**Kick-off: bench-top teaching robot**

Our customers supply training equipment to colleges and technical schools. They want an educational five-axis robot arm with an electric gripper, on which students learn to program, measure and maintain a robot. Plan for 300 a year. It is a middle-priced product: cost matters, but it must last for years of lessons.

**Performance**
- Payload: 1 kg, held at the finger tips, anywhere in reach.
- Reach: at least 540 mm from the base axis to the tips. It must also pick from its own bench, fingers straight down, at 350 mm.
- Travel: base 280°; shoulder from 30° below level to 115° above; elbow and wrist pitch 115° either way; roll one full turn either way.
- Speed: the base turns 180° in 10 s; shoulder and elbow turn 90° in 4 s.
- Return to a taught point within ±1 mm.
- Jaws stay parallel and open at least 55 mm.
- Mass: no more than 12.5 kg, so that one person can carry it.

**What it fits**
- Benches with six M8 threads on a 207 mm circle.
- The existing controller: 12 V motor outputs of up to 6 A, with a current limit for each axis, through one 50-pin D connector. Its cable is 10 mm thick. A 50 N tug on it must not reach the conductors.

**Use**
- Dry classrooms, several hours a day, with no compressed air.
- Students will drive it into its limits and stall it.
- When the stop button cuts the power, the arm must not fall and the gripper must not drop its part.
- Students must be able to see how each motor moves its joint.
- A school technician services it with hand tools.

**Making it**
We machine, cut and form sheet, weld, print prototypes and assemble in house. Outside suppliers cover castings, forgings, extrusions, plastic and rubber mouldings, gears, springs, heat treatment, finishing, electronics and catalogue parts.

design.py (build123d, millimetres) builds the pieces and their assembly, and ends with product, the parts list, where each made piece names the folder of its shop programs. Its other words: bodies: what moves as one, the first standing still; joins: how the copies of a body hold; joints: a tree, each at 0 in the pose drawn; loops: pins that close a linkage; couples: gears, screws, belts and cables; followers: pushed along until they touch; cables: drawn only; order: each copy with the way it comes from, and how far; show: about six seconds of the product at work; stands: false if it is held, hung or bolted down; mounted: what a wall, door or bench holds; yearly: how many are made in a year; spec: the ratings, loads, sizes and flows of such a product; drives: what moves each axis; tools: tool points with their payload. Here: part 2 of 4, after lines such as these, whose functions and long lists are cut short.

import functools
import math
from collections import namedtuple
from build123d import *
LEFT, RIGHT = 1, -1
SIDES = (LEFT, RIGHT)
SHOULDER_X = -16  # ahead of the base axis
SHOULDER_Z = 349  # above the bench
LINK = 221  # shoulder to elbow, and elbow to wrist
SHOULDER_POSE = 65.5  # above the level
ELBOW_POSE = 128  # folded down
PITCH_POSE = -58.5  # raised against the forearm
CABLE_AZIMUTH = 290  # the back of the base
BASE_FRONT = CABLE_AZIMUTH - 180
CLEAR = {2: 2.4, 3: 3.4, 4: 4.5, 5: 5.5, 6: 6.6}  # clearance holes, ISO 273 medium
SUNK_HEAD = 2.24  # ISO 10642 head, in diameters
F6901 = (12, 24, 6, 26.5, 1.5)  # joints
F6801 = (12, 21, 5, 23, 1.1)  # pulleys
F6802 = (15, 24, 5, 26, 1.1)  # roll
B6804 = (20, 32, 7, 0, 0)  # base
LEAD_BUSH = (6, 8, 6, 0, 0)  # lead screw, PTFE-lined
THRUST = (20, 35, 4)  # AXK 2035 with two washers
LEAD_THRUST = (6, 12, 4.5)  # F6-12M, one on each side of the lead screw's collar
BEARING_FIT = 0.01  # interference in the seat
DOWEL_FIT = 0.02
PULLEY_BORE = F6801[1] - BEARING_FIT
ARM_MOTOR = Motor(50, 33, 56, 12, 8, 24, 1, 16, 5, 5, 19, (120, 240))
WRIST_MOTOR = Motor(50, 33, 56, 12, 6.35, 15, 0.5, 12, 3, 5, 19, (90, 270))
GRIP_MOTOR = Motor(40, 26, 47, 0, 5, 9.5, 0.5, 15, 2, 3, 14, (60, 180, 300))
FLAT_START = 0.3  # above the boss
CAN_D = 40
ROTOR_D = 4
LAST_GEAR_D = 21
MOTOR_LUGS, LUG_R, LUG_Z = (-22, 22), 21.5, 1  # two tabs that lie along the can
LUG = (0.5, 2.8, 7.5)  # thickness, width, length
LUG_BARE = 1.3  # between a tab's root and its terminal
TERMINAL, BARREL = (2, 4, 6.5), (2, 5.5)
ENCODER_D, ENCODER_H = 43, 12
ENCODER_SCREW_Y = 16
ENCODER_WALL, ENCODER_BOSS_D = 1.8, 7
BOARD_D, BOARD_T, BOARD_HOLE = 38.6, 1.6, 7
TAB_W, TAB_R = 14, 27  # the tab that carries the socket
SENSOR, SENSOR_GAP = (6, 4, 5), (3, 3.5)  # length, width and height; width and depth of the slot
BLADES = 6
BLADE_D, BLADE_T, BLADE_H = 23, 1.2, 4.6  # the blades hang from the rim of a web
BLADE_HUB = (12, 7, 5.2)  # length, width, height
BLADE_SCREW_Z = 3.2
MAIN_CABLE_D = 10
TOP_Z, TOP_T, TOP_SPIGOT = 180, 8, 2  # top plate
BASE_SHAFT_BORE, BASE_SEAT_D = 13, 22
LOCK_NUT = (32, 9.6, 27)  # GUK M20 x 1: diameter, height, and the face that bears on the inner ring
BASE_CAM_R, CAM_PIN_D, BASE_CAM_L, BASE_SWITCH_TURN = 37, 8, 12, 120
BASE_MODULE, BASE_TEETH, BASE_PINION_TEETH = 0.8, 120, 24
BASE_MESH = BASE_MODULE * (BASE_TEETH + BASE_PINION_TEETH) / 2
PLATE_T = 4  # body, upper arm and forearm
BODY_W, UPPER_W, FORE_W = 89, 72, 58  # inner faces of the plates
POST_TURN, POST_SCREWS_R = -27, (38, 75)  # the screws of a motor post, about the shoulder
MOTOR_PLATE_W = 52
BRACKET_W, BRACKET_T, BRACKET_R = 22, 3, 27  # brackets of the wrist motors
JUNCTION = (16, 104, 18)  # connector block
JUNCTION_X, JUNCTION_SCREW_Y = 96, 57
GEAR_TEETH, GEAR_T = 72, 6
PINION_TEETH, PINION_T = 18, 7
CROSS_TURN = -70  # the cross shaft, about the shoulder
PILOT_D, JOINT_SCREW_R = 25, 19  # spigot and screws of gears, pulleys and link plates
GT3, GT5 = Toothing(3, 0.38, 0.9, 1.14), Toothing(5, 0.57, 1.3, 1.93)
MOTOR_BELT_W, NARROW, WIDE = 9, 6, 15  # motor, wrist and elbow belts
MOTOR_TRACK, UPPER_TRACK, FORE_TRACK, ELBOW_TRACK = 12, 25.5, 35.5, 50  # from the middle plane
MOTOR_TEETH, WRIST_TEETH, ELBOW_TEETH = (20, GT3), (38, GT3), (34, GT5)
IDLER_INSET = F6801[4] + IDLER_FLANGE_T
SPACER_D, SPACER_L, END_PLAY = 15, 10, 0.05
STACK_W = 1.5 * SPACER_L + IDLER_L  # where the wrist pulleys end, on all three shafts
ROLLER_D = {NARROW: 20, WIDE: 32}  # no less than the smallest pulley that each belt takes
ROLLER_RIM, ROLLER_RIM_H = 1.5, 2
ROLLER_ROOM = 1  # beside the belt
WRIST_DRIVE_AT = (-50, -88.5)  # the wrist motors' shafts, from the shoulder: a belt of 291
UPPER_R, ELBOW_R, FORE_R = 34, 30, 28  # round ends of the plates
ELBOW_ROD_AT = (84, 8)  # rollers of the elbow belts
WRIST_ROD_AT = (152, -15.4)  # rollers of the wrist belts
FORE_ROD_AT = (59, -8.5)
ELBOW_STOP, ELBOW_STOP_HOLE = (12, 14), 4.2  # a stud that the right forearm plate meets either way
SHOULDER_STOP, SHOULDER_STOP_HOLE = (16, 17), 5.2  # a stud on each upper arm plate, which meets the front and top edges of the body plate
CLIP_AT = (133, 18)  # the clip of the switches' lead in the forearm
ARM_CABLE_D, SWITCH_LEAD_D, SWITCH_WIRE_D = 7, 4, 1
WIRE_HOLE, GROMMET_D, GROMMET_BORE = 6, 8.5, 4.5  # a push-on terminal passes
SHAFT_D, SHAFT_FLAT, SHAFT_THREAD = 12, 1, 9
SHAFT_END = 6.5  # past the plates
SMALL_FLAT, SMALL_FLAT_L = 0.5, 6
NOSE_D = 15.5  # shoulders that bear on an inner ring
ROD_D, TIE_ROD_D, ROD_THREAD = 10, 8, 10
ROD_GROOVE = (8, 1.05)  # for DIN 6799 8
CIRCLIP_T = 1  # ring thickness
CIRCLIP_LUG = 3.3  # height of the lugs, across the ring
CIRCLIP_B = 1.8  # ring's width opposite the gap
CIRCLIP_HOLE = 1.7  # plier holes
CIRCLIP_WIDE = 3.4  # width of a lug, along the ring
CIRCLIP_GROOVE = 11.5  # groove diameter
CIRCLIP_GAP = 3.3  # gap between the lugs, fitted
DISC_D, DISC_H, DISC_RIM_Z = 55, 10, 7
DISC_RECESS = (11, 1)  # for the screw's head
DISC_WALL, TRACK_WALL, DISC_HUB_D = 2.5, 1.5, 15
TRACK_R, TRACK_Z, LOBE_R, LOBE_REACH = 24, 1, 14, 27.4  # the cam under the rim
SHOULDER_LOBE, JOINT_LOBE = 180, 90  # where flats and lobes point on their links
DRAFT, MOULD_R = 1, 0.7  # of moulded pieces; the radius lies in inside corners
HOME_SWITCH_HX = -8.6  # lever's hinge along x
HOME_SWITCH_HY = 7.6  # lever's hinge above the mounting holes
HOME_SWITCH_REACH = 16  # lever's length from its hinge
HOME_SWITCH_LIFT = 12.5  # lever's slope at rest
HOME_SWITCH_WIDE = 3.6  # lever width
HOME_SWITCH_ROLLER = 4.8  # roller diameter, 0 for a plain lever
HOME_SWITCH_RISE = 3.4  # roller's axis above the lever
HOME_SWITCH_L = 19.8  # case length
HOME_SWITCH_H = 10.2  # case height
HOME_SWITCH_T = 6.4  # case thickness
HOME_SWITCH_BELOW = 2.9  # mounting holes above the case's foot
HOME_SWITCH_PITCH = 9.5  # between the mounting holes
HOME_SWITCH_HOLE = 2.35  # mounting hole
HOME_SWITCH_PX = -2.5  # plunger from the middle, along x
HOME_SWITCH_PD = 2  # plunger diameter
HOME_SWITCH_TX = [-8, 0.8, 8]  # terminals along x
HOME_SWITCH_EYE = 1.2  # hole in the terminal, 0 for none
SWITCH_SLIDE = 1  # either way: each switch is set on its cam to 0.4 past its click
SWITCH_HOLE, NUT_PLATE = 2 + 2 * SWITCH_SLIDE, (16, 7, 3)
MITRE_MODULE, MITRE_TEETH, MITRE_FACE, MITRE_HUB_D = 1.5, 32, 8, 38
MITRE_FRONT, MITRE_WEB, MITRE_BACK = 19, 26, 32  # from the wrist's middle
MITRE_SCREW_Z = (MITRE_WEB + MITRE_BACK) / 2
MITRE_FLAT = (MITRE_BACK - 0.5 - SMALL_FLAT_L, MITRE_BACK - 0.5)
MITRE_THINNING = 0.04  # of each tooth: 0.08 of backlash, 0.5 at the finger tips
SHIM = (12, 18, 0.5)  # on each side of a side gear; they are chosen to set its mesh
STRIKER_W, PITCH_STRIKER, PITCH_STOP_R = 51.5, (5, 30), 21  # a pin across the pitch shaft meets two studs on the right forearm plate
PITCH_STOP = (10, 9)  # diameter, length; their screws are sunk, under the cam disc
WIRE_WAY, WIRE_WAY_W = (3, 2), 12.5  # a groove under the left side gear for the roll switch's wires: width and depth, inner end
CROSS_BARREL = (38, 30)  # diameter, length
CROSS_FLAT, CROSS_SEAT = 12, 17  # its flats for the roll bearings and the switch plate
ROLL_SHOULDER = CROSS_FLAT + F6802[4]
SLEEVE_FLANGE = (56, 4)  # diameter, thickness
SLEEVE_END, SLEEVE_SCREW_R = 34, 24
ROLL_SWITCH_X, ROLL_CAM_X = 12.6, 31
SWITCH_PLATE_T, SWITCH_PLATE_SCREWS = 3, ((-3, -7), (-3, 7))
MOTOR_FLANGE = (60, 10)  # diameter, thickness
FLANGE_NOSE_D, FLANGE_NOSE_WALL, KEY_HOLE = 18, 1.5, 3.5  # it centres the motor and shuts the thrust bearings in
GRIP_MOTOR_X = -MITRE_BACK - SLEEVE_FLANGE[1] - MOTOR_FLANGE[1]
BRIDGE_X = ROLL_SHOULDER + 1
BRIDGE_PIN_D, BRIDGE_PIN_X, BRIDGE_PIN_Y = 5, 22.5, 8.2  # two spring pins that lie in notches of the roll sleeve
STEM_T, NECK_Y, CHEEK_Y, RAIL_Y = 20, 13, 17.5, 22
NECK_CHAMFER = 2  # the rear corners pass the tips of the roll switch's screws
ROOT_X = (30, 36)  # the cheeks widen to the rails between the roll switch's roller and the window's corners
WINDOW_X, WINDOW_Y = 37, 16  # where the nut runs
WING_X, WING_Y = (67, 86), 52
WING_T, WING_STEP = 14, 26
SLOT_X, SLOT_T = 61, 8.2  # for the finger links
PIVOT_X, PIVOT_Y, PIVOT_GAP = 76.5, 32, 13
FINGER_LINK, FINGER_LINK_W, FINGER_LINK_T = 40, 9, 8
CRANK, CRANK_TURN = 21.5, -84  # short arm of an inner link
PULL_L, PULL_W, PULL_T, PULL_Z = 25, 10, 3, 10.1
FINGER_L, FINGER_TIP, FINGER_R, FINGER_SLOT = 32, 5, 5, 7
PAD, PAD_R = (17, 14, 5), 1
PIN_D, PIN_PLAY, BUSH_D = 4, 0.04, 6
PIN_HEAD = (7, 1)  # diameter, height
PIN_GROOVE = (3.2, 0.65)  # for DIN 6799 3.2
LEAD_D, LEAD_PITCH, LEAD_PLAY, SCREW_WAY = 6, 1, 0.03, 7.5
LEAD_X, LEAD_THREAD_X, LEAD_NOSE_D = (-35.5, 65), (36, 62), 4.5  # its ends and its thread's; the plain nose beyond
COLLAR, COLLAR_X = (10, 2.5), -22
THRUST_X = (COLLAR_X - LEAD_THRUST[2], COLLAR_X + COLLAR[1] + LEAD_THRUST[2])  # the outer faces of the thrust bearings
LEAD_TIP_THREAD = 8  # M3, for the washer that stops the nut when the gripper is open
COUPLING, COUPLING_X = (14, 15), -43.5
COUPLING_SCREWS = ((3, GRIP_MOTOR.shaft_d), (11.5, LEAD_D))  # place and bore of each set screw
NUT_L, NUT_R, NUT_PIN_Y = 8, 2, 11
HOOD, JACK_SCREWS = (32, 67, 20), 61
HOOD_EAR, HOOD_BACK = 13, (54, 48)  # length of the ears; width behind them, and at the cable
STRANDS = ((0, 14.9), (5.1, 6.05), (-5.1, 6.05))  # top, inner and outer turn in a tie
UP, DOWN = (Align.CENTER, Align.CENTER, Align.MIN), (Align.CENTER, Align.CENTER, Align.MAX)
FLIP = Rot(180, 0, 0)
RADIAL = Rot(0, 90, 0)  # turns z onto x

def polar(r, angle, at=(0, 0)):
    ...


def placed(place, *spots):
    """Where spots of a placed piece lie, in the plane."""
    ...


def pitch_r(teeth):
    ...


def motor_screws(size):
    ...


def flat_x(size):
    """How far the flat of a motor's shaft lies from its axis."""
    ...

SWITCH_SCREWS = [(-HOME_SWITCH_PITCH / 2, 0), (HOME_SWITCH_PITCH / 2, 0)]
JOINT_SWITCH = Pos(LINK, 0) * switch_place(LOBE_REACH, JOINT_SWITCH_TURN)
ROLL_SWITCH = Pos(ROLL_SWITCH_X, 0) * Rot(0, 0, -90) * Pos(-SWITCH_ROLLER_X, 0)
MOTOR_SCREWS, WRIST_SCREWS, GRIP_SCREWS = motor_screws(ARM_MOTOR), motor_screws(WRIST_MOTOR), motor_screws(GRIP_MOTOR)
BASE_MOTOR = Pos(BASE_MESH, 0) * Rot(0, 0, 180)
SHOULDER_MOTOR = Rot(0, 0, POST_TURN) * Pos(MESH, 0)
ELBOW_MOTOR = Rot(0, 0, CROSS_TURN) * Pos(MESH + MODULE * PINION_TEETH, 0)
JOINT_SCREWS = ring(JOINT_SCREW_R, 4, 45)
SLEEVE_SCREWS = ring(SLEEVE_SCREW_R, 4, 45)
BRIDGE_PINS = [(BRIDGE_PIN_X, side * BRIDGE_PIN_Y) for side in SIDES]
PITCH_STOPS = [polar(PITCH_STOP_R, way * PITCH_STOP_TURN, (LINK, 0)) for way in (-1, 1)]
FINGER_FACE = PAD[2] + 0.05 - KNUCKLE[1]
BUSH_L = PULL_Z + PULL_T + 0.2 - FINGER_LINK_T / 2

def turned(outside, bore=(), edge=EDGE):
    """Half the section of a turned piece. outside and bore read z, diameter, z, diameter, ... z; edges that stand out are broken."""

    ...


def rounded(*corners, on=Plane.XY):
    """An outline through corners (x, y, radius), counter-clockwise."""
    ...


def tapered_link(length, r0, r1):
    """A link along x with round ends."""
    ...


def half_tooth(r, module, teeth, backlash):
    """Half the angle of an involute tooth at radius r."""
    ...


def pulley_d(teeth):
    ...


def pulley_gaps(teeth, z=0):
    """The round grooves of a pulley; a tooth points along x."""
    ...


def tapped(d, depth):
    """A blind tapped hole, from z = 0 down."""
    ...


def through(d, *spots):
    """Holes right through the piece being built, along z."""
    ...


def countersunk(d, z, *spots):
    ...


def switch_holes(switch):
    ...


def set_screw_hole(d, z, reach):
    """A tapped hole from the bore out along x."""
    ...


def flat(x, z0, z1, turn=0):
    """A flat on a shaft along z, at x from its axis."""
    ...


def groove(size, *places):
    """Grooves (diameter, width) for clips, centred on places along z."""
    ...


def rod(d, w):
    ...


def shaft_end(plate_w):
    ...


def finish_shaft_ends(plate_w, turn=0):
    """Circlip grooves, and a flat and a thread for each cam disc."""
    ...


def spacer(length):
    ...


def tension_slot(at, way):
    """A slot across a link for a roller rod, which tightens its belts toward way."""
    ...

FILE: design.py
def make_forearm_plate():
    with BuildPart() as plate:
        extrude(tapered_link(LINK, FORE_R, FORE_R), PLATE_T)
        through(PILOT_D, (0, 0))
        through(F6901[1] - BEARING_FIT, (LINK, 0))
        through(CLEAR[4], *JOINT_SCREWS, CLIP_AT)
        with Locations(*[Pos(*at) * FLIP for at in PITCH_STOPS]):
            CounterSinkHole(CLEAR[4] / 2, SUNK_HEAD * 4 / 2, counter_sink_angle=90)
        tension_slot(FORE_ROD_AT, 1)
        switch_holes(JOINT_SWITCH)
    return plate.part


def make_elbow_stop():
    with BuildPart() as stud:
        revolve(turned((0, *ELBOW_STOP), edge=0.3))
        through(4, (0, 0))
    return stud.part


def make_shoulder_stop():
    """Stands on the outside of an upper arm plate"""
    with BuildPart() as stud:
        revolve(turned((0, *SHOULDER_STOP), edge=0.3))
        through(5, (0, 0))
    return stud.part


def make_pitch_stop():
    with BuildPart() as stud:
        revolve(turned((0, *PITCH_STOP), edge=0.3))
        through(4, (0, 0))
    return stud.part


def make_switch_nut_plate():
    """Behind its plate, it takes both screws of a home switch and slides with it"""
    with BuildPart() as plate:
        with BuildSketch():
            SlotOverall(*NUT_PLATE[:2])
        extrude(amount=NUT_PLATE[2])
        through(2, *SWITCH_SCREWS)
    return plate.part


def roller_l(belt):
    return belt + ROLLER_ROOM + 2 * ROLLER_RIM


def roller_clips(track, belt):
    """Where the clips lie that keep two rollers under their belts."""
    return [side * (track + way * (roller_l(belt) / 2 + 0.1 + ROD_GROOVE[1] / 2)) for side in SIDES for way in (-1, 1)]


def roller_rod(w, track, belt):
    with BuildPart() as bar:
        add(rod(ROD_D, w))
        groove(ROD_GROOVE, *roller_clips(track, belt))
    return bar.part


def make_tie_rod():
    return rod(TIE_ROD_D, UPPER_W)


def make_elbow_roller_rod():
    return roller_rod(UPPER_W, ELBOW_TRACK, WIDE)


def make_wrist_roller_rod():
    return roller_rod(UPPER_W, UPPER_TRACK, NARROW)


def make_forearm_rod():
    return roller_rod(FORE_W, FORE_TRACK, NARROW)


def roller(belt):
    half, d, rim = roller_l(belt) / 2, ROLLER_D[belt], ROLLER_D[belt] + 2 * ROLLER_RIM_H
    with BuildPart() as spool:
        revolve(turned((-half, rim, ROLLER_RIM - half, d, half - ROLLER_RIM, rim, half), (-half, ROD_D + 0.15, half), 0.3))
    return spool.part


def make_narrow_roller():
    return roller(NARROW)


def make_wide_roller():
    return roller(WIDE)


def make_cam_disc():
    """Covers a joint's bearing; the lobe under its rim works the home switch. z = 0 is the plate's face."""
    r, under, lean = DISC_D / 2, DISC_H - DISC_WALL, math.tan(math.radians(DRAFT))
    with BuildPart() as disc:
        revolve(rounded((0, DISC_RIM_Z, 0), (r, DISC_RIM_Z, 0), (r - (DISC_H - DISC_RIM_Z) * lean, DISC_H, 1.5), (0, DISC_H, 0),
                        on=Plane.XZ))
        rounds = ((0, TRACK_R), (LOBE_REACH - LOBE_R, LOBE_R))  # track and lobe
        for x, radius in rounds:
            with Locations((x, 0, TRACK_Z)):
                Cone(radius - (DISC_RIM_Z - TRACK_Z) * lean, radius, DISC_RIM_Z - TRACK_Z, align=UP)
        for x, radius in rounds:
            with Locations((x, 0, TRACK_Z)):
                Cone(radius - TRACK_WALL, radius - TRACK_WALL - (under - TRACK_Z) * lean, under - TRACK_Z, align=UP, mode=Mode.SUBTRACT)
        with Locations((0, 0, under)):
            Cone(DISC_HUB_D / 2 - 5 * lean, DISC_HUB_D / 2, 4.9, align=DOWN)
        fillet(disc.edges().filter_by_position(Axis.Z, under - 0.01, under + 0.01), MOULD_R)
        with BuildSketch(Plane.XY.offset(SHAFT_END)):  # seat on the shaft's flat
            Circle(SHAFT_D / 2 + 0.05)
            with Locations((SHAFT_D / 2 - SHAFT_FLAT + 0.05, 0)):
                Rectangle(2, SHAFT_D, align=(Align.MIN, Align.CENTER), mode=Mode.SUBTRACT)
        extrude(amount=-SHAFT_END, taper=-0.5, mode=Mode.SUBTRACT)
        with Locations((0, 0, DISC_H)):
            Cone(DISC_RECESS[0] / 2 - 0.3, DISC_RECESS[0] / 2, DISC_RECESS[1], align=DOWN, mode=Mode.SUBTRACT)
        through(CLEAR[4], (0, 0))
    return disc.part


# ---------------------------------------------------------------- wrist

WRIST_PULLEY_W = MITRE_FRONT - F6801[4]
WIRE_WAY_START = WIRE_WAY_W + WIRE_WAY[0] / 2
WRIST_SPACER_W = STACK_W + SHIM[2]
WRIST_SPACER_L, WRIST_SPACER_HOLE = FORE_W - F6901[4] - WRIST_SPACER_W, PITCH_STRIKER[0] + 0.2


def make_wrist_cross():
    """The pitch shaft, along z, with the seat of the roll bearings across it"""
    end, half = shaft_end(FORE_W), CROSS_BARREL[1] / 2
    shoulder = WRIST_PULLEY_W - SHIM[2]
    with BuildPart() as cross:
        revolve(turned((-end, SHAFT_D, -shoulder, NOSE_D, -half, CROSS_BARREL[0], half, NOSE_D, shoulder, SHAFT_D, end)))
        for turn, x in ((0, CROSS_FLAT), (180, CROSS_FLAT), (90, CROSS_SEAT)):
            flat(x, -half, half, turn)
        with Locations(RADIAL):
            Hole((F6802[1] - BEARING_FIT) / 2)
        with Locations(*[Pos(x, 0, z) * Rot(-90, 0, 0) for x, z in SWITCH_PLATE_SCREWS]):
            Cylinder(1.5, CROSS_SEAT, align=UP, mode=Mode.SUBTRACT)
        with Locations(Pos(0, 0, -STRIKER_W) * RADIAL):
            Hole((PITCH_STRIKER[0] - DOWEL_FIT) / 2)
        with BuildSketch(Plane.XZ.offset(WIRE_WAY[1] - SHAFT_D / 2)):
            SlotCenterPoint((0, (WIRE_WAY_START + STRIKER_W) / 2), (0, STRIKER_W), WIRE_WAY[0])
        extrude(amount=-CROSS_SEAT, mode=Mode.SUBTRACT)
        finish_shaft_ends(FORE_W, JOINT_LOBE)
    return cross.part


def make_wrist_pulley():
    """Carries a side gear of the differential; z is the distance from the wrist's middle"""
    end = STACK_W - IDLER_INSET
    with BuildPart() as pulley:
        revolve(turned((MITRE_FRONT, PILOT_D - 0.03, MITRE_BACK, pulley_d(WRIST_TEETH), end),
                       (MITRE_FRONT, PULLEY_BORE, MITRE_FRONT + F6801[2], 17, end - F6801[2], PULLEY_BORE, end), 0.3))
        flat(PILOT_D / 2 - SMALL_FLAT, *MITRE_FLAT)
        extrude(pulley_gaps(WRIST_TEETH, MITRE_BACK), end - MITRE_BACK, dir=(0, 0, 1), mode=Mode.SUBTRACT)
    return pulley.part


def make_wrist_spacer():
    """The pitch striker passes the right one, the roll switch's wires the left one"""
    with BuildPart() as tube:
        add(spacer(WRIST_SPACER_L))
        with Locations(Pos(0, 0, STRIKER_W - WRIST_SPACER_W) * RADIAL):
            Hole(WRIST_SPACER_HOLE / 2)
    return tube.part


def make_roll_sleeve():
    """Carries the third mitre gear, the gripper's motor behind and its bridge in front; z runs along the hand"""
    back = -MITRE_BACK - SLEEVE_FLANGE[1]
    with BuildPart() as sleeve:
        revolve(turned((back, SLEEVE_FLANGE[0], -MITRE_BACK, PILOT_D - 0.03, -16, 18, -ROLL_SHOULDER, F6802[0], SLEEVE_END),
                       (back, FLANGE_NOSE_D, THRUST_X[0], LEAD_THRUST[1] + 0.1, THRUST_X[1], SCREW_WAY, SLEEVE_END - LEAD_BUSH[2],
                        LEAD_BUSH[1], SLEEVE_END), 0.3))
        through(3, *SLEEVE_SCREWS)
        flat(PILOT_D / 2 - SMALL_FLAT, -MITRE_FLAT[0], -MITRE_FLAT[1], 90)
        with Locations(*[Pos(0, y, z) * RADIAL for z, y in BRIDGE_PINS]):
            Hole(BRIDGE_PIN_D / 2)
    return sleeve.part


FLANGE_TOP = THRUST_X[0] - END_PLAY - GRIP_MOTOR_X
KEY_HOLE_Z = COUPLING_X + COUPLING_SCREWS[1][0] - GRIP_MOTOR_X


def make_motor_flange():
    """Its nose houses the coupling, and takes the lead screw's thrust when the gripper opens."""
    with BuildPart() as flange:
        revolve(turned((0, *MOTOR_FLANGE, FLANGE_NOSE_D - 0.05, FLANGE_TOP),
                       (0, GRIP_MOTOR.boss_d, FLANGE_TOP - FLANGE_NOSE_WALL, SCREW_WAY, FLANGE_TOP), 0.3))
        countersunk(3, MOTOR_FLANGE[1], *GRIP_SCREWS)
        through(CLEAR[3], *SLEEVE_SCREWS)
        set_screw_hole(KEY_HOLE, KEY_HOLE_Z, FLANGE_NOSE_D)  # for the coupling's set screw
    return flange.part


def make_roll_switch_plate():
    """Slides in its slots to set the switch"""
    with BuildPart() as plate:
        with BuildSketch():
            add(rounded((-8, -12, 2), (18, -12, 2), (18, 15, 2), (-8, 15, 2)))
            with Locations(*SWITCH_PLATE_SCREWS):
                SlotCenterToCenter(2 * SWITCH_SLIDE, CLEAR[3], mode=Mode.SUBTRACT)
        extrude(amount=SWITCH_PLATE_T)
        through(2, *placed(ROLL_SWITCH, *SWITCH_SCREWS))
    return plate.part


# ---------------------------------------------------------------- gripper

def bridge_outline():
    half = [(BRIDGE_X, NECK_Y - NECK_CHAMFER, 0), (BRIDGE_X + NECK_CHAMFER, NECK_Y, 0), (22, NECK_Y, 6), (26, CHEEK_Y, 0),
            (ROOT_X[0], CHEEK_Y, 6), (ROOT_X[1], RAIL_Y, 6), (WING_X[0], RAIL_Y, 3.5),
            (WING_X[0], WING_Y, 3), (WING_X[1], WING_Y, 3), (WING_X[1], WINDOW_Y, 2), (WINDOW_X, WINDOW_Y, 3.5)]
    return rounded(*[(x, -y, r) for x, y, r in half], *half[::-1])


PIVOTS = [(PIVOT_X, side * y) for side in SIDES for y in (PIVOT_Y, PIVOT_Y + PIVOT_GAP)]
ROLL_CAM_Y, ROLL_CAM_L, BRIDGE_SEAT_L = 10.5, 16, SLEEVE_END + 0.3 - BRIDGE_X
ROLL_CAM_SPOT = 9  # a spot face, so that the cam pin's hole starts square


def make_gripper_bridge():
    """A fork: its rails guide the nut, its slotted wings carry the finger links."""
    with BuildPart() as bridge:
        extrude(bridge_outline(), STEM_T / 2, both=True)
        with Locations(*[(PIVOT_X, side * (WING_STEP + 20), way * (WING_T / 2 + 5)) for side in SIDES for way in (-1, 1)]):
            Box(40, 40, 10, mode=Mode.SUBTRACT)
        with Locations((SLOT_X, 0, 0)):
            Box(40, 2 * WING_Y, SLOT_T, align=(Align.MIN, Align.CENTER, Align.CENTER), mode=Mode.SUBTRACT)
        through(PIN_D, *PIVOTS)
        with Locations(Pos(BRIDGE_X, 0, 0) * RADIAL):  # seat on the sleeve, way for the screw
            Cylinder(F6802[0] / 2, BRIDGE_SEAT_L, align=UP, mode=Mode.SUBTRACT)
            Cylinder(SCREW_WAY / 2, WINDOW_X - BRIDGE_X, align=UP, mode=Mode.SUBTRACT)
        through(BRIDGE_PIN_D, *BRIDGE_PINS)
        with Locations(Pos(ROLL_CAM_X, -ROLL_CAM_Y, 0) * Rot(90, 0, 0)):
            Cylinder((CAM_PIN_D - DOWEL_FIT) / 2, RAIL_Y, align=UP, mode=Mode.SUBTRACT)
        with Locations(Pos(ROLL_CAM_X, -CHEEK_Y, 0) * Rot(90, 0, 0)):
            Cylinder(ROLL_CAM_SPOT / 2, RAIL_Y - CHEEK_Y, align=UP, mode=Mode.SUBTRACT)
    return bridge.part


def make_lead_screw():
    """Its collar runs between two thrust bearings"""
    d = LEAD_D - LEAD_PLAY
    with BuildPart() as screw:
        revolve(turned((LEAD_X[0], d, COLLAR_X, COLLAR[0], COLLAR_X + COLLAR[1], d, LEAD_THREAD_X[1], LEAD_NOSE_D, LEAD_X[1]),
                       edge=0.4))
        flat(LEAD_D / 2 - SMALL_FLAT, LEAD_X[0], LEAD_X[0] + SMALL_FLAT_L)
        with Locations((0, 0, LEAD_X[1])):
            add(tapped(3, LEAD_TIP_THREAD), mode=Mode.SUBTRACT)
    return screw.part


def make_lead_nut():
    with BuildPart() as nut:
        with BuildSketch():
            RectangleRounded(NUT_L, 2 * WINDOW_Y - 0.2, NUT_R)
        extrude(amount=PULL_Z, both=True)
        through(PIN_D, (0, -NUT_PIN_Y), (0, NUT_PIN_Y))
        with Locations(RADIAL):
            Hole(LEAD_D / 2)
    return nut.part


def make_outer_link():
    with BuildPart() as link:
        extrude(tapered_link(FINGER_LINK, FINGER_LINK_W / 2, FINGER_LINK_W / 2), FINGER_LINK_T / 2, both=True)
        through(PIN_D, (0, 0), (FINGER_LINK, 0))
    return link.part


def make_inner_link():
    """A bell crank: the nut pulls its short arm."""
    with BuildPart() as link:
        with BuildSketch() as outline:
            add(tapered_link(FINGER_LINK, FINGER_LINK_W / 2, FINGER_LINK_W / 2))
            add(tapered_link(CRANK, FINGER_LINK_W / 2, FINGER_LINK_W / 2), rotation=CRANK_TURN)
            fillet(outline.vertices().sort_by_distance((*polar(7, CRANK_TURN / 2), 0))[0], 3.5)
        extrude(amount=FINGER_LINK_T / 2, both=True)
        through(PIN_D, (0, 0), (FINGER_LINK, 0), polar(CRANK, CRANK_TURN))
    return link.part


def make_pull_link():
    with BuildPart() as link:
        extrude(tapered_link(PULL_L, PULL_W / 2, PULL_W / 2), PULL_T)
        through(PIN_D, (0, 0))
        through(BUSH_D, (PULL_L, 0))
    return link.part


def make_link_bush():
    with BuildPart() as bush:
        revolve(turned((0, BUSH_D - PIN_PLAY, BUSH_L), (0, 4.1, BUSH_L), 0.1))
    return bush.part


def make_finger():
    with BuildPart() as finger:
        extrude(rounded((-FINGER_R, -FINGER_R, FINGER_R - 0.5), (FINGER_SLOT, -FINGER_R, 6), (FINGER_L - PAD[0] - 1, FINGER_FACE, 0),
                        (FINGER_L, FINGER_FACE, 0), (FINGER_L, FINGER_FACE + FINGER_TIP, 2),
                        (FINGER_R, PIVOT_GAP + FINGER_R, 6), (-FINGER_R, PIVOT_GAP + FINGER_R, FINGER_R - 0.5)), WING_T / 2, both=True)
        with Locations((FINGER_SLOT, 0, 0)):
            Box(20, 60, SLOT_T, align=(Align.MAX, Align.CENTER, Align.CENTER), mode=Mode.SUBTRACT)
        through(PIN_D, (0, 0), (0, PIVOT_GAP))
    return finger.part


def make_pad():
    with BuildPart() as pad:
        with BuildSketch():
            RectangleRounded(PAD[0], PAD[1], PAD_R)
        extrude(amount=PAD[2])
    return pad.part


def pin(grip):
    """A headed pin for a clip; its head lies on z = 0."""
    with BuildPart() as part:
        revolve(turned((-grip - 2, PIN_D - PIN_PLAY, 0, *PIN_HEAD), edge=0.3))
        groove(PIN_GROOVE, -grip - 0.1 - PIN_GROOVE[1] / 2)
    return part.part


NUT_PIN_GRIP = 2 * (PULL_Z + PULL_T + 0.1)


def make_finger_pin():
    return pin(WING_T)


def make_nut_pin():
    return pin(NUT_PIN_GRIP)


# ---------------------------------------------------------------- encoders; z = 0 is the motor's rear face

ENCODER_SCREWS = [(0, -ENCODER_SCREW_Y), (0, ENCODER_SCREW_Y)]


def encoder_outline(d, width, reach, z=0):
    """A round with a tab toward +x."""
    with BuildSketch(Plane.XY.offset(z)) as outline:
        Circle(d / 2)
        RectangleRounded(reach, width, 1, align=(Align.MIN, Align.CENTER))
        fillet(outline.vertices().filter_by(lambda v: v.X < d / 2), 1)
    return outline.sketch


def make_encoder_board():
    with BuildPart() as board:
        extrude(encoder_outline(BOARD_D, TAB_W, TAB_R), BOARD_T)
        through(BOARD_HOLE, (0, 0))
        through(3.2, *ENCODER_SCREWS)
    return board.part


def moulded_encoder_disc():
    """A web with a crown of blades, which cut the sensors' beams; a gap lies along x"""
    with BuildPart() as disc:
        Cylinder(BLADE_D / 2, BLADE_T, align=UP)
        with BuildSketch(Plane.XY.offset(BLADE_T)):
            Circle(BLADE_D / 2)
            Circle(BLADE_D / 2 - BLADE_T, mode=Mode.SUBTRACT)
            with PolarLocations(0, BLADES):
                Polygon((0, 0), polar(BLADE_D, -90 / BLADES), polar(BLADE_D, 90 / BLADES), align=None, mode=Mode.SUBTRACT)
        extrude(amount=BLADE_H - BLADE_T, taper=DRAFT)
        with BuildSketch():
            SlotOverall(*BLADE_HUB[:2])
        extrude(amount=BLADE_HUB[2], taper=DRAFT)
        Hole(ROTOR_D / 2 + 0.05)
    return disc.part


def make_encoder_disc():
    """A set screw, two diameters long in the plastic, holds it on the rotor's shaft"""
    with BuildPart() as disc:
        add(moulded_encoder_disc())
        set_screw_hole(2, BLADE_SCREW_Z, BLADE_HUB[0])
    return disc.part


def make_encoder_housing():
    """A cap whose two posts press the board onto the motor."""
    wall, under = ENCODER_WALL, ENCODER_H - ENCODER_WALL
    with BuildPart() as housing:
        extrude(encoder_outline(ENCODER_D, TAB_W + 2 * wall + 1, TAB_R + wall + 0.5, 0.2), ENCODER_H - 0.2, taper=DRAFT)
        chamfer(housing.edges().group_by(Axis.Z)[-1], 0.6)
        extrude(encoder_outline(ENCODER_D - 2 * wall, TAB_W + 1, TAB_R + 0.5, 0.2), under - 0.2, taper=DRAFT, mode=Mode.SUBTRACT)
        fillet(housing.edges().filter_by_position(Axis.Z, under - 0.01, under + 0.01), MOULD_R)
        with Locations(*[(x, y, BOARD_T) for x, y in ENCODER_SCREWS]):
            Cone(ENCODER_BOSS_D / 2 - 0.4, ENCODER_BOSS_D / 2 - 0.2, under - BOARD_T, align=UP)
        with BuildSketch(Plane.XY.offset(BOARD_T + 0.3)):  # the posts run into the wall
            with GridLocations(0, 2 * ENCODER_SCREW_Y + 4, 1, 2):
                Rectangle(ENCODER_BOSS_D - 0.6, 4)
        extrude(amount=under - BOARD_T, taper=-DRAFT)
        with Locations(*[(x, y, BOARD_T) for x, y in ENCODER_SCREWS]):
            Cone(CLEAR[3] / 2 + 0.1, CLEAR[3] / 2, ENCODER_H - BOARD_T, align=UP, mode=Mode.SUBTRACT)
        through(ROTOR_D + 1, (0, 0))
    return housing.part


# ---------------------------------------------------------------- bought parts

def hex_socket(across, z, depth):
    with BuildSketch(Plane.XY.offset(z)) as key:
        RegularPolygon(across / 2, 6, major_radius=False)
    extrude(key.sketch, -depth, mode=Mode.SUBTRACT)


HEADS = {  # diameter, height, key
    "ISO4762": {2: (3.8, 2, 1.5), 3: (5.5, 3, 2.5), 4: (7, 4, 3), 5: (8.5, 5, 4)},
    "ISO7380": {3: (5.7, 1.65, 2), 4: (7.6, 2.2, 2.5), 5: (9.5, 2.75, 3)},
    "ISO10642": {3: (6.72, 1.86, 2), 4: (8.96, 2.48, 2.5)},
    "ISO4026": {2: (2, 0, 0.9), 3: (3, 0, 1.5), 4: (4, 0, 2), 5: (5, 0, 2.5), 6: (6, 0, 3)},
}


@functools.cache
def make_screw(name):
    """A socket screw by its name, such as ISO4762 M4x12; it bears on z = 0 and points down."""
    kind, size = name.split(" M")
    d, length = map(int, size.split("x"))
    across, high, key = HEADS[kind][d]
    r, big, tip = d / 2, across / 2, 0.12 * d
    head = {"ISO4762": [(r, 0), (big, 0), (big, 0.9 * high), (0.9 * big, high), (0, high)],
            "ISO7380": [(r, 0), (big, 0), (big, 0.15 * high), (0.9 * big, 0.42 * high), (0.7 * big, 0.76 * high), (0.42 * big, high),
                        (0, high)],
            "ISO10642": [(r, -high), (big, 0), (0, 0)], "ISO4026": [(r, 0), (0, 0)]}[kind]
    with BuildPart() as screw:
        with BuildSketch(Plane.XZ):
            Polygon((0, -length), (r - tip, -length), (r, tip - length), *head, align=None)
        revolve()
        hex_socket(key, head[-1][1], 0.45 * d)
    return screw.part


def make_washer(bore, outside, thick):
    with BuildPart() as washer:
        Cylinder(outside / 2, thick, align=UP)
        Hole(bore / 2)
    return washer.part


def make_nut(d, across, high, collar=0):
    with BuildPart() as nut:
        with BuildSketch():
            RegularPolygon(across / 2, 6, major_radius=False)
        extrude(amount=high)
        revolve(turned((0, across * 1.16, high), edge=across * 0.08), mode=Mode.INTERSECT)
        if collar:
            revolve(turned((high, across - 0.4, high + collar)))
        Hole(d / 2)
    return nut.part


def make_lock_nut():
    """A slotted bearing nut with a nylon insert; its upper face bears."""
    d, high, face = LOCK_NUT
    with BuildPart() as nut:
        revolve(turned((0, d - 4, 3, d, high - 1, face, high), (0, B6804[0], high), 0.3))
        with PolarLocations(d / 2, 4):
            Box(4, 4, high, align=UP, mode=Mode.SUBTRACT)
    return nut.part


def make_dowel(d, length):
    with BuildPart() as dowel:
        revolve(turned((0, d, length), edge=d / 10))
    return dowel.part


def make_e_clip(seat, outside, thick):  # DIN 6799
    with BuildPart() as clip:
        with BuildSketch():
            Circle(outside / 2)
            Circle(seat / 2, mode=Mode.SUBTRACT)
            Polygon((0, -0.41 * seat), (outside, -0.55 * seat), (outside, 0.55 * seat), (0, 0.41 * seat), align=None, mode=Mode.SUBTRACT)
        extrude(amount=thick)
    return clip.part


def make_circlip_ring():
    inner = CIRCLIP_GROOVE / 2  # it sits on the groove's floor
    across = CIRCLIP_GAP / 2 + CIRCLIP_WIDE / 2  # from the middle to a plier hole
    with BuildPart() as ring:
        with BuildSketch() as flat:
            with Locations((0, 0.2 * CIRCLIP_B)):
                Circle(inner + 0.8 * CIRCLIP_B)  # off centre: the ring thins towards its lugs
            with Locations((-across, -0.6 * inner), (across, -0.6 * inner)):
                Rectangle(CIRCLIP_WIDE, inner + CIRCLIP_LUG, align=(Align.CENTER, Align.MAX))
            Circle(inner + CIRCLIP_LUG, mode=Mode.INTERSECT)
            Circle(inner, mode=Mode.SUBTRACT)
            Rectangle(CIRCLIP_GAP, inner + 2 * CIRCLIP_LUG, align=(Align.CENTER, Align.MAX), mode=Mode.SUBTRACT)
            fillet(flat.vertices(), 0.15 * CIRCLIP_B)
            down = math.sqrt((inner + CIRCLIP_LUG - CIRCLIP_HOLE) ** 2 - across**2)
            with Locations((-across, -down), (across, -down)):
                Circle(CIRCLIP_HOLE / 2, mode=Mode.SUBTRACT)  # for the pliers
        extrude(amount=CIRCLIP_T)
    return ring.part


def inner_ring_d(size):
    return size[0] + 0.3 * (size[1] - size[0])


def ball_track(size):
    """Where the balls lie along a bearing, from z = 0; they keep its rings together."""
    return size[4] - 0.7 * size[2], size[4] - 0.3 * size[2]


def make_inner_ring(size):
    """A bearing reaches down from z = 0, where its flange bears."""
    top, d, (start, end) = size[4], inner_ring_d(size), ball_track(size)
    with BuildPart() as inner:
        revolve(turned((top - size[2], d, start, d - 1, end, d, top), (top - size[2], size[0], top), 0.2))
    return inner.part


def make_outer_ring(size):
    bore, outside, width, flange, top = size
    low, land, d, (start, end) = top - width, outside - 0.28 * (outside - bore), inner_ring_d(size) + 0.1, ball_track(size)
    with BuildPart() as outer:
        revolve(turned((low, outside, 0, flange, top) if flange else (low, outside, 0),
                       (low, land, low + 0.3, d, start + 0.02, d - 1, end - 0.02, d, top - 0.3, land, top), 0.2))
    return outer.part


def make_thrust_washer():
    return make_washer(THRUST[0] + 0.3, THRUST[1], 1)


def make_thrust_cage():
    with BuildPart() as cage:  # the needles' cage and the washer that turns
        revolve(turned((1, THRUST[1] - 0.5, THRUST[2] - 1, THRUST[1], THRUST[2]), (1, THRUST[0] + 0.1, THRUST[2]), 0))
    return cage.part


def make_lead_bearing():
    """The housing washer of a thrust ball bearing, on z = 0, with its caged balls."""
    bore, outside, high = LEAD_THRUST
    with BuildPart() as bearing:
        revolve(turned((0, outside, 0.3 * high, outside - 0.6, 0.7 * high), (0, bore + 0.2, 0.7 * high), 0))
    return bearing.part


def make_lead_bearing_washer():
    bore, outside, high = LEAD_THRUST
    with BuildPart() as washer:
        revolve(turned((0.7 * high, outside - 0.2, high), (0.7 * high, bore, high), 0))
    return washer.part


def make_plain_bush(size):
    """As pressed in; it reaches down from z = 0, where its flange bears."""
    bore, outside, width, flange, top = size
    low, d = top - width, outside + 0.03
    with BuildPart() as bush:
        revolve(turned((low, d, 0, flange, top) if flange else (low, d, 0), (low, bore + 0.03, top), 0.2))
    return bush.part


def make_spring_pin(d, length):  # ISO 8752
    with BuildPart() as tube:
        revolve(turned((-length / 2, d, length / 2), (-length / 2, 0.6 * d, length / 2), 0.3))
        Box(d, 0.6, length, align=(Align.MIN, Align.CENTER, Align.CENTER), mode=Mode.SUBTRACT)
    return tube.part


def make_gearmotor(size):
    """The shaft stands on the origin and points up; the motor's own axis lies toward +x."""
    head_l, back = size.head_l, -size.head_l - size.can_l
    with BuildPart() as motor:
        with Locations((size.offset, 0, 0)):
            add(revolve(turned((back, CAN_D, back + 6, CAN_D - 0.6, back + 7, CAN_D, -head_l - 5, CAN_D - 2, -head_l, size.head_d, 0),
                               edge=0.8), mode=Mode.PRIVATE))
        Cylinder(size.boss_d / 2 - 0.015, size.boss_h, align=UP)
        add(revolve(turned((-8, LAST_GEAR_D + 0.04, -4.9, size.shaft_d + 0.04, size.boss_h), edge=0), mode=Mode.PRIVATE), mode=Mode.SUBTRACT)
        with Locations(*motor_screws(size)):
            Cylinder(size.thread / 2, 8, align=DOWN, mode=Mode.SUBTRACT)
        with Locations((size.offset, 0, back)):
            Cylinder(ROTOR_D / 2 + 0.02, -back - 8, align=UP, mode=Mode.SUBTRACT)
            with PolarLocations(ENCODER_SCREW_Y, 4):
                Cylinder(1.5, 6, align=UP, mode=Mode.SUBTRACT)
            with Locations(*[Rot(0, 0, -turn) * Pos(LUG_R, 0, LUG_Z) for turn in MOTOR_LUGS]):
                Box(*LUG, align=UP)
                Box(LUG_R - CAN_D / 2 + 0.5, LUG[1], LUG[0], align=(Align.MAX, Align.CENTER, Align.MIN))
    return motor.part


def make_output_shaft(size):
    with BuildPart() as shaft:
        revolve(turned((-7.95, LAST_GEAR_D, -4.95, size.shaft_d, size.shaft_l), edge=0.3))
        flat(flat_x(size), size.boss_h + FLAT_START, size.shaft_l)
    return shaft.part


def make_rotor(size):
    """The armature's shaft, in the encoder's coordinates; it carries the first pinion of the gearhead."""
    with BuildPart() as rotor:
        revolve(turned((8.05 - size.head_l - size.can_l, ROTOR_D, ENCODER_H - 0.5), edge=0.3))
    return rotor.part


def make_terminal():
    """A receptacle for a tab of 2.8 x 0.5, with its crimp barrel; its mouth is at z = 0."""
    with BuildPart() as terminal:
        Box(*TERMINAL, align=DOWN)
        fillet(terminal.edges().filter_by(Axis.Z), 0.6)
        Cylinder(BARREL[0] / 2 - 0.05, TERMINAL[2] + BARREL[1], align=DOWN)
        Box(LUG[0] - 0.04, LUG[1], LUG[2] - LUG_BARE, align=DOWN, mode=Mode.SUBTRACT)
    return terminal.part


def make_encoder_sensor():
    """A slotted opto switch; its beam runs along x."""
    with BuildPart() as sensor:
        Box(*SENSOR, align=UP)
        with Locations((0, 0, SENSOR[2])):
            Box(SENSOR_GAP[0], SENSOR[1], SENSOR_GAP[1], align=DOWN, mode=Mode.SUBTRACT)
    return sensor.part


def make_encoder_socket():
    """Keyed 4-way socket of 2 mm pitch with its plug, under the board's tab."""
    with BuildPart() as socket:
        Box(4.5, 9.9, 6, align=DOWN)
        Box(3.4, 8.8, 8, align=DOWN)
        with Locations((1.7, 0, -1)):
            Box(1.6, 3, 7, align=DOWN)
    return socket.part


def make_cable_bush():
    """A rubber sleeve, squeezed into each end of the base shaft; its flange lies on z = 0."""
    with BuildPart() as bush:
        revolve(turned((-8, BASE_SHAFT_BORE + 0.4, 0, BASE_SHAFT_BORE + 3, 1), (-8, MAIN_CABLE_D + 1, 1), 0.3))
    return bush.part


def make_grommet():
    """Its two lips hold it in a plate whose outer face is z = 0."""
    with BuildPart() as grommet:
        revolve(turned((-PLATE_T - 1, GROMMET_D, -PLATE_T, WIRE_HOLE, 0, GROMMET_D, 1), (-PLATE_T - 1, GROMMET_BORE, 1), 0.3))
    return grommet.part


def make_cable_tie(d, cable_d, reach=None):
    """Holds a cable, toward +x, along a motor's can or a rod."""
    reach = reach or (d + cable_d) / 2
    with BuildPart() as tie:
        extrude(tapered_link(reach, d / 2 + 1, cable_d / 2 + 1), 1.25, both=True)
        with Locations((0, d / 2 + 1.5, 0)):
            Box(4, 3, 4)
        extrude(tapered_link(reach, d / 2, cable_d / 2), 3, both=True, mode=Mode.SUBTRACT)
    return tie.part


def make_arm_tie():
    """Goes slantwise round a rod, on the origin, and the arm cable, which crosses it toward +x."""
    inside = ROD_D + ARM_CABLE_D
    with BuildPart() as tie:
        for gap, mode in ((1, Mode.ADD), (0, Mode.SUBTRACT)):
            with BuildSketch() as loop:
                with Locations((ARM_CABLE_D / 2, 0)):
                    RectangleRounded(inside + 2 * gap, inside + 2 * gap, ARM_CABLE_D / 2 + gap)
            extrude(loop.sketch, 1.25, both=True, mode=mode)
        with Locations((-ROD_D / 2 - 2, 0)):
            Box(3, 4, 4)
    return tie.part


def make_coil_tie():
    """Holds the three turns of the coiled main cable, which run along x."""
    with BuildPart() as tie:
        for gap, mode in ((1, Mode.ADD), (0, Mode.SUBTRACT)):
            with BuildSketch(Plane.YZ) as loop:
                Polygon(*STRANDS[::-1], align=None)
                offset(amount=MAIN_CABLE_D / 2 - 0.15 + gap)
            extrude(loop.sketch, 1.25, both=True, mode=mode)
        with Locations((0, 0, STRANDS[0][1] + MAIN_CABLE_D / 2 + 0.3)):
            Box(4, 4, 3, align=UP)
    return tie.part


def make_motor_pulley():
    """z = 0 is the middle of the belt; its one flange lies toward the motor, so it slides into the belt sideways."""
    half = MOTOR_BELT_W / 2 + 0.5
    with BuildPart() as pulley:
        revolve(turned((-half - 1, 23, -half, pulley_d(MOTOR_TEETH), half), (-half - 1, WRIST_MOTOR.shaft_d, half), 0.2))
        extrude(pulley_gaps(MOTOR_TEETH, -half), 2 * half, dir=(0, 0, 1), mode=Mode.SUBTRACT)
        set_screw_hole(4, 0, pulley_d(MOTOR_TEETH))
    return pulley.part

def make_mitre_gear():
    """The apex of its pitch cone is the origin; a tooth and the set screw point along x."""
    m, r = MITRE_MODULE, MITRE_MODULE * MITRE_TEETH / 2
    cone, lean = r * math.sqrt(2), math.sqrt(0.5)
    toe = 1 - MITRE_FACE / cone
    heel = lambda h: (r + h * lean, r - h * lean)  # h above the pitch cone, on the back cone
    flank = []
    for h in (-1.25 * m, -0.4 * m, 0.4 * m, 1.3 * m):
        half = math.radians(180 * lean / MITRE_TEETH - half_tooth(cone + h, m, MITRE_TEETH / lean, MITRE_THINNING))
        x, z = heel(h)
        flank.append(Vector(x, (cone + h) * math.sin(half), z))
    gap = [*flank, *[Vector(p.X, -p.Y, p.Z) for p in flank[::-1]]]
    cutter = Solid.make_loft([Wire.make_polygon([p * f for p in gap]) for f in (toe - 0.05, 1.03)], ruled=True)
    with BuildPart() as gear:
        with BuildSketch(Plane.XZ):
            Polygon((PILOT_D / 2, MITRE_FRONT), (2 * r * toe - MITRE_FRONT, MITRE_FRONT), tuple(v * toe for v in heel(m)), heel(m),
                    (2 * r - MITRE_WEB, MITRE_WEB),
                    (MITRE_HUB_D / 2, MITRE_WEB), (MITRE_HUB_D / 2, MITRE_BACK), (PILOT_D / 2, MITRE_BACK), align=None)
        revolve()
        with PolarLocations(0, MITRE_TEETH, 180 / MITRE_TEETH):
            add(cutter, mode=Mode.SUBTRACT)
        set_screw_hole(4, MITRE_SCREW_Z, MITRE_HUB_D / 2 + 0.5)
    return gear.part


def make_coupling():
    """A beam coupling: the motor's bore below, the screw's above."""
    d, length = COUPLING
    with BuildPart() as coupling:
        revolve(turned((0, d, length), (0, GRIP_MOTOR.shaft_d, length / 2, LEAD_D, length), 0.3))
        for z, way in ((6.3, 1), (7.5, -1), (8.7, 1)):
            with Locations((way * 2.5, 0, z)):
                Box(d, d, 0.4, mode=Mode.SUBTRACT)
        for z, _ in COUPLING_SCREWS:
            set_screw_hole(3, z, d)
    return coupling.part


def belt_runs(wheels):
    """A belt's pitch line round wheels (x, y, radius), counter-clockwise; a negative radius is a roller on its back.
    For each wheel: the directions in which the belt comes and leaves, the length of its wrap, and that of the run after it."""
    ways, runs = [], []
    for (x0, y0, r0), (x1, y1, r1) in zip(wheels, wheels[1:] + wheels[:1]):
        far = math.hypot(x1 - x0, y1 - y0)
        ways.append(math.atan2(y1 - y0, x1 - x0) - math.asin((r1 - r0) / far))
        runs.append(math.sqrt(far**2 - (r1 - r0) ** 2))
    return [(ways[k - 1], ways[k], abs(r) * (math.copysign(1, r) * (ways[k] - ways[k - 1]) % (2 * math.pi)), runs[k])
            for k, (_, _, r) in enumerate(wheels)]


def belt_point(wheels, s, h):
    """The point s along the belt from where it meets the first wheel, h outside the pitch line."""
    s %= belt_length(wheels)
    for (x, y, r), (come, leave, wrap, run) in zip(wheels, belt_runs(wheels)):
        if s <= wrap + run + 1e-9:
            way, on = (come + s / r, 0) if s < wrap else (leave, s - wrap)
            return x + (r + h) * math.sin(way) + on * math.cos(way), y - (r + h) * math.cos(way) + on * math.sin(way)
        s -= wrap + run


def belt_length(wheels):
    return sum(wrap + run for _, _, wrap, run in belt_runs(wheels))


def belt_teeth(wheels, form, turn):
    """Where each tooth lies along the belt, if a tooth of the first pulley points to turn."""
    count = round(belt_length(wheels) / form.pitch)
    first = wheels[0][2] * (math.radians(turn + 90) - belt_runs(wheels)[0][0]) + form.pitch / 2
    return [first % form.pitch + k * belt_length(wheels) / count for k in range(count)]


def belt_turn(wheels, form, turn):
    """Where a tooth of the other pulley then points."""
    k = 1 if wheels[1][2] > 0 else 2
    x, y, _ = wheels[k]
    reached = sum(wrap + run for _, _, wrap, run in belt_runs(wheels)[:k])
    px, py = belt_point(wheels, min(s for s in belt_teeth(wheels, form, turn) if s > reached + 10) + form.pitch / 2, 0)
    return math.degrees(math.atan2(py - y, px - x))


def make_belt(wheels, form, turn, width):
    tooth = ((-form.tooth, 0), (0, form.tooth), (form.tooth, 0))
    teeth = [[belt_point(wheels, s + u, -form.land - h) for u, h in tooth] for s in belt_teeth(wheels, form, turn)]
    inside = Wire([edge for last, points in zip(teeth[-1:] + teeth, teeth)
                   for edge in (Edge.make_line(last[-1], points[0]), Edge.make_three_point_arc(*points))])
    with BuildPart() as belt:
        with BuildSketch():
            with BuildLine():
                s = 0
                for _, _, wrap, run in belt_runs(wheels):
                    ThreePointArc(*[belt_point(wheels, s + f * wrap, form.back) for f in (0, 0.5, 1)])
                    Line(belt_point(wheels, s + wrap, form.back), belt_point(wheels, s + wrap + run, form.back))
                    s += wrap + run
            make_face()
            add(Face(inside), mode=Mode.SUBTRACT)
        extrude(amount=width / 2, both=True)
    return belt.part


def make_home_switch_case():
    top = HOME_SWITCH_H - HOME_SWITCH_BELOW
    with BuildPart() as case:
        with Locations((0, top - HOME_SWITCH_H / 2, HOME_SWITCH_T / 2)):
            Box(HOME_SWITCH_L, HOME_SWITCH_H, HOME_SWITCH_T)
        chamfer(case.edges().filter_by(Axis.Z), 0.4)
        with Locations((-HOME_SWITCH_PITCH / 2, 0, HOME_SWITCH_T / 2), (HOME_SWITCH_PITCH / 2, 0, HOME_SWITCH_T / 2)):
            Cylinder(HOME_SWITCH_HOLE / 2, HOME_SWITCH_T, mode=Mode.SUBTRACT)
        with Locations((HOME_SWITCH_PX, top - 1.4, HOME_SWITCH_T / 2)):
            Box(HOME_SWITCH_PD + 0.9, 2.8, HOME_SWITCH_PD + 0.1, mode=Mode.SUBTRACT)  # the plunger's guide
        with Locations((HOME_SWITCH_HX, HOME_SWITCH_HY, HOME_SWITCH_T / 2)):
            Cylinder(0.65, HOME_SWITCH_WIDE + 0.2, mode=Mode.SUBTRACT)  # groove for the lever's hinge
        with BuildSketch(Plane.XY.offset(HOME_SWITCH_T - 1.2)):
            with Locations((0, top - HOME_SWITCH_H / 2)):
                Rectangle(HOME_SWITCH_L, HOME_SWITCH_H)
                Rectangle(HOME_SWITCH_L - 0.4, HOME_SWITCH_H - 0.4, mode=Mode.SUBTRACT)
        extrude(amount=0.15, mode=Mode.SUBTRACT)  # joint of case and cover
    return case.part


def make_home_switch_lever():
    under = (HOME_SWITCH_PX - HOME_SWITCH_HX) * math.tan(math.radians(HOME_SWITCH_LIFT)) + HOME_SWITCH_HY  # the lever's height over the plunger
    foot = HOME_SWITCH_H - HOME_SWITCH_BELOW - 1
    with BuildPart() as lever:
        with Locations(Location((HOME_SWITCH_HX, HOME_SWITCH_HY, HOME_SWITCH_T / 2), (0, 0, HOME_SWITCH_LIFT))):
            Cylinder(0.6, HOME_SWITCH_WIDE)  # rolled end, the hinge
            with Locations((HOME_SWITCH_REACH / 2, 0, 0)):
                Box(HOME_SWITCH_REACH, 0.3, HOME_SWITCH_WIDE)
            if HOME_SWITCH_ROLLER:
                with Locations((HOME_SWITCH_REACH, HOME_SWITCH_RISE / 2 + 0.3, HOME_SWITCH_WIDE / 2 - 0.15),
                               (HOME_SWITCH_REACH, HOME_SWITCH_RISE / 2 + 0.3, 0.15 - HOME_SWITCH_WIDE / 2)):
                    Box(2, HOME_SWITCH_RISE + 0.9, 0.3)  # ears
                with Locations((HOME_SWITCH_REACH, HOME_SWITCH_RISE, 0)):
                    Cylinder(HOME_SWITCH_ROLLER / 2, HOME_SWITCH_WIDE - 0.6)
                    Cylinder(0.6, HOME_SWITCH_WIDE + 0.4)
        with Locations(Location((HOME_SWITCH_PX, (under - 0.1 + foot) / 2, HOME_SWITCH_T / 2), (90, 0, 0))):
            Cylinder(HOME_SWITCH_PD / 2, under - 0.1 - foot)  # the plunger, which follows the lever
    return lever.part


def make_home_switch_terminals():
    thick, wide, long = LUG
    with BuildPart() as tabs:
        with Locations(*[(x, -HOME_SWITCH_BELOW - long / 2, HOME_SWITCH_T / 2) for x in HOME_SWITCH_TX]):
            Box(thick, long, wide)
        if HOME_SWITCH_EYE:
            with Locations(*[Location((x, -HOME_SWITCH_BELOW - long + 2.2, HOME_SWITCH_T / 2), (0, 90, 0)) for x in HOME_SWITCH_TX]):
                Cylinder(HOME_SWITCH_EYE / 2, 2, mode=Mode.SUBTRACT)
    return tabs.part


CLIP_T, CLIP_REACH = 1.2, 9


def make_p_clip():
    """The origin is under its screw; the cable runs along x."""
    r = SWITCH_LEAD_D / 2
    with BuildPart() as clip:
        with BuildSketch(Plane.YZ):
            with Locations((-CLIP_REACH, r + CLIP_T)):
                Circle(r + CLIP_T)
            with Locations((-CLIP_REACH, 0)):
                Rectangle(CLIP_REACH + 5, 2 * CLIP_T, align=(Align.MIN, Align.MIN))
            with Locations((-CLIP_REACH, r + CLIP_T)):
                Circle(r, mode=Mode.SUBTRACT)
        extrude(amount=5, both=True)
        Hole(2.2)
    return clip.part


def make_junction():
    """A 50-way connector block, where the main cable fans out."""
    with BuildPart() as block:
        Box(*JUNCTION, align=UP)
        Box(JUNCTION[0] - 4, 2 * JUNCTION_SCREW_Y + 10, 3, align=UP)
        with Locations((0, 0, JUNCTION[2])):
            with GridLocations(6, 4, 2, 25):
                Box(3, 3, 3, align=DOWN, mode=Mode.SUBTRACT)
        through(CLEAR[4], (0, -JUNCTION_SCREW_Y), (0, JUNCTION_SCREW_Y))
    return block.part


def make_plug_hood():
    """Two half shells, with the jack screws' heads behind their ears. Its front is at x = 0, the cable leaves toward -x."""
    length, wide, thick = HOOD
    half = [(0, wide / 2, 1), (-HOOD_EAR, wide / 2, 1.5), (-HOOD_EAR, HOOD_BACK[0] / 2, 1), (-length, HOOD_BACK[1] / 2, 3)]
    outline = rounded(*half, *[(x, -y, r) for x, y, r in half[::-1]])
    with BuildPart() as hood:
        extrude(outline, thick / 2, both=True)
        chamfer(hood.edges().group_by(Axis.Z)[0] + hood.edges().group_by(Axis.Z)[-1], 0.8)
        with BuildSketch() as seam:
            add(outline)
            offset(amount=-0.4, mode=Mode.SUBTRACT)
        extrude(seam.sketch, 0.2, both=True, mode=Mode.SUBTRACT)
        with BuildSketch(Plane.YZ.offset(0.5 - HOOD_EAR)):
            with GridLocations(JACK_SCREWS, 0, 2, 1):
                Circle(2.5)
        extrude(amount=-3.5)
    return hood.part


def make_plug_shell():
    """D shell of size D, three rows, with its two jack screws."""
    with BuildPart() as shell:
        extrude(rounded((-25.6, -5.5, 2.5), (25.6, -5.5, 2.5), (27.4, 5.5, 2.5), (-27.4, 5.5, 2.5), on=Plane.YZ), 6)
        extrude(rounded((-25.1, -5, 2), (25.1, -5, 2), (26.8, 5, 2), (-26.8, 5, 2), on=Plane.YZ.offset(1)), 5, mode=Mode.SUBTRACT)
        with BuildSketch(Plane.YZ):
            RectangleRounded(HOOD[1] - 1, 15.4, 1)
        extrude(amount=0.8)
        with BuildSketch(Plane.YZ):
            with GridLocations(JACK_SCREWS, 0, 2, 1):
                Circle(1.4)
            with GridLocations(2.76, 5.68, 17, 2):
                Circle(0.5)
            with GridLocations(2.76, 0, 16, 1):
                Circle(0.5)
        extrude(amount=5)
    return shell.part


# ---------------------------------------------------------------- places

# A link's frame has x along the link and z toward the left side.
DRUM = Rot(0, 0, CABLE_AZIMUTH)
TOP = Pos(0, 0, TOP_Z) * Rot(0, 0, BASE_FRONT)
SHOULDER = Plane.XZ.location * Pos(SHOULDER_X, SHOULDER_Z)
UPPER_TURN = 180 - SHOULDER_POSE
UPPER = SHOULDER * Rot(0, 0, UPPER_TURN)
FORE = UPPER * Pos(LINK, 0) * Rot(0, 0, ELBOW_POSE)
WRIST = FORE * Pos(LINK, 0) * Rot(0, 0, PITCH_POSE)
HAND = WRIST * Rot(90, 0, 0)  # y toward the left finger, z up
ROLL = HAND * RADIAL  # z along the hand
UNDER_WRIST = WRIST * Pos(0, CROSS_SEAT) * Rot(-90, 0, 0)
HERE, END = (0, 0), (LINK, 0)


def on(frame, at, w, side, turn=0):
    """A place w to one side of a link; its z points outward, its x to turn."""
    return frame * Pos(*at, side * w) * Rot(0, 0, turn) * Rot(90 - 90 * side, 0, 0)


def both(frame, at, w, turn=0):
    return [on(frame, at, w, side, turn) for side in SIDES]


def plates(frame, w):
    return [frame * Pos(0, 0, w), frame * Pos(0, 0, -w - PLATE_T)]


def set_screw(place, z, reach):
    """A set screw along x whose top lies at reach."""
    return place * Pos(reach, 0, z) * RADIAL


def meshed(turn, teeth, way, mate, near):
    """Where a tooth of the mating gear points, next to near; way leads from the gear to its mate."""
    tooth = way + 180 + 180 / mate - (turn - way) * teeth / mate
    return tooth + round((near - tooth) * mate / 360) * 360 / mate


# Belts, each as its wheels; the pulleys' teeth follow from one to the next.
NARROW_R, WIDE_R = -ROLLER_D[NARROW] / 2 - GT3.back, -ROLLER_D[WIDE] / 2 - GT5.back
WRIST_R = pitch_r(WRIST_TEETH)
FORE_BELT = [(*END, WRIST_R), (*HERE, WRIST_R), (*FORE_ROD_AT, NARROW_R)]
UPPER_BELT = [(*END, WRIST_R), (*HERE, WRIST_R), (*WRIST_ROD_AT, NARROW_R)]
MOTOR_BELT = [(*HERE, WRIST_R), (*WRIST_DRIVE_AT, pitch_r(MOTOR_TEETH))]
ELBOW_BELT = [(*END, pitch_r(ELBOW_TEETH)), (*ELBOW_ROD_AT, WIDE_R), (*HERE, pitch_r(ELBOW_TEETH))]
MITRE_TURN = 180 / MITRE_TEETH
ELBOW_IDLER_TURN = belt_turn(FORE_BELT, GT3, PITCH_POSE + MITRE_TURN) + ELBOW_POSE
SHOULDER_IDLER_TURN = belt_turn(UPPER_BELT, GT3, ELBOW_IDLER_TURN) + UPPER_TURN
MOTOR_PULLEY_TURN = belt_turn(MOTOR_BELT, GT3, SHOULDER_IDLER_TURN)
ELBOW_GEAR_TURN = belt_turn(ELBOW_BELT, GT5, ELBOW_POSE + JOINT_LOBE) + UPPER_TURN
CROSS_PINION_TURN = meshed(ELBOW_GEAR_TURN, GEAR_TEETH, CROSS_TURN, PINION_TEETH, 180)
ELBOW_PINION_TURN = meshed(CROSS_PINION_TURN, PINION_TEETH, CROSS_TURN, PINION_TEETH, 180)
SHOULDER_PINION_TURN = meshed(UPPER_TURN + SHOULDER_LOBE, GEAR_TEETH, POST_TURN, PINION_TEETH, 60)
BASE_PINION_TURN = meshed(180, BASE_TEETH, BASE_FRONT, BASE_PINION_TEETH, BASE_FRONT)
SHOULDER_DRIVE_AT, ELBOW_DRIVE_AT = placed(SHOULDER_MOTOR, HERE)[0], placed(ELBOW_MOTOR, HERE)[0]

# Motors 1 to 5 (base, shoulder, elbow, left and right wrist) and 6 (gripper)
MOTORS = [TOP * BASE_MOTOR, on(SHOULDER, SHOULDER_DRIVE_AT, MOTOR_PLATE_W, LEFT, POST_TURN),
          on(SHOULDER, ELBOW_DRIVE_AT, MOTOR_PLATE_W, RIGHT, CROSS_TURN),
          *[p * FLIP for p in both(SHOULDER, WRIST_DRIVE_AT, BRACKET_W, -90)], ROLL * Pos(0, 0, GRIP_MOTOR_X)]
OUTPUTS = [Pos(*polar(BASE_MESH, BASE_FRONT), TOP_Z) * Rot(0, 0, BASE_PINION_TURN),
           on(SHOULDER, SHOULDER_DRIVE_AT, MOTOR_PLATE_W, LEFT, SHOULDER_PINION_TURN),
           on(SHOULDER, ELBOW_DRIVE_AT, MOTOR_PLATE_W, RIGHT, ELBOW_PINION_TURN),
           *[p * FLIP for p in both(SHOULDER, WRIST_DRIVE_AT, BRACKET_W, MOTOR_PULLEY_TURN)], ROLL * Pos(0, 0, GRIP_MOTOR_X)]
MOTOR_SIZES = [ARM_MOTOR] * 3 + [WRIST_MOTOR] * 2 + [GRIP_MOTOR]
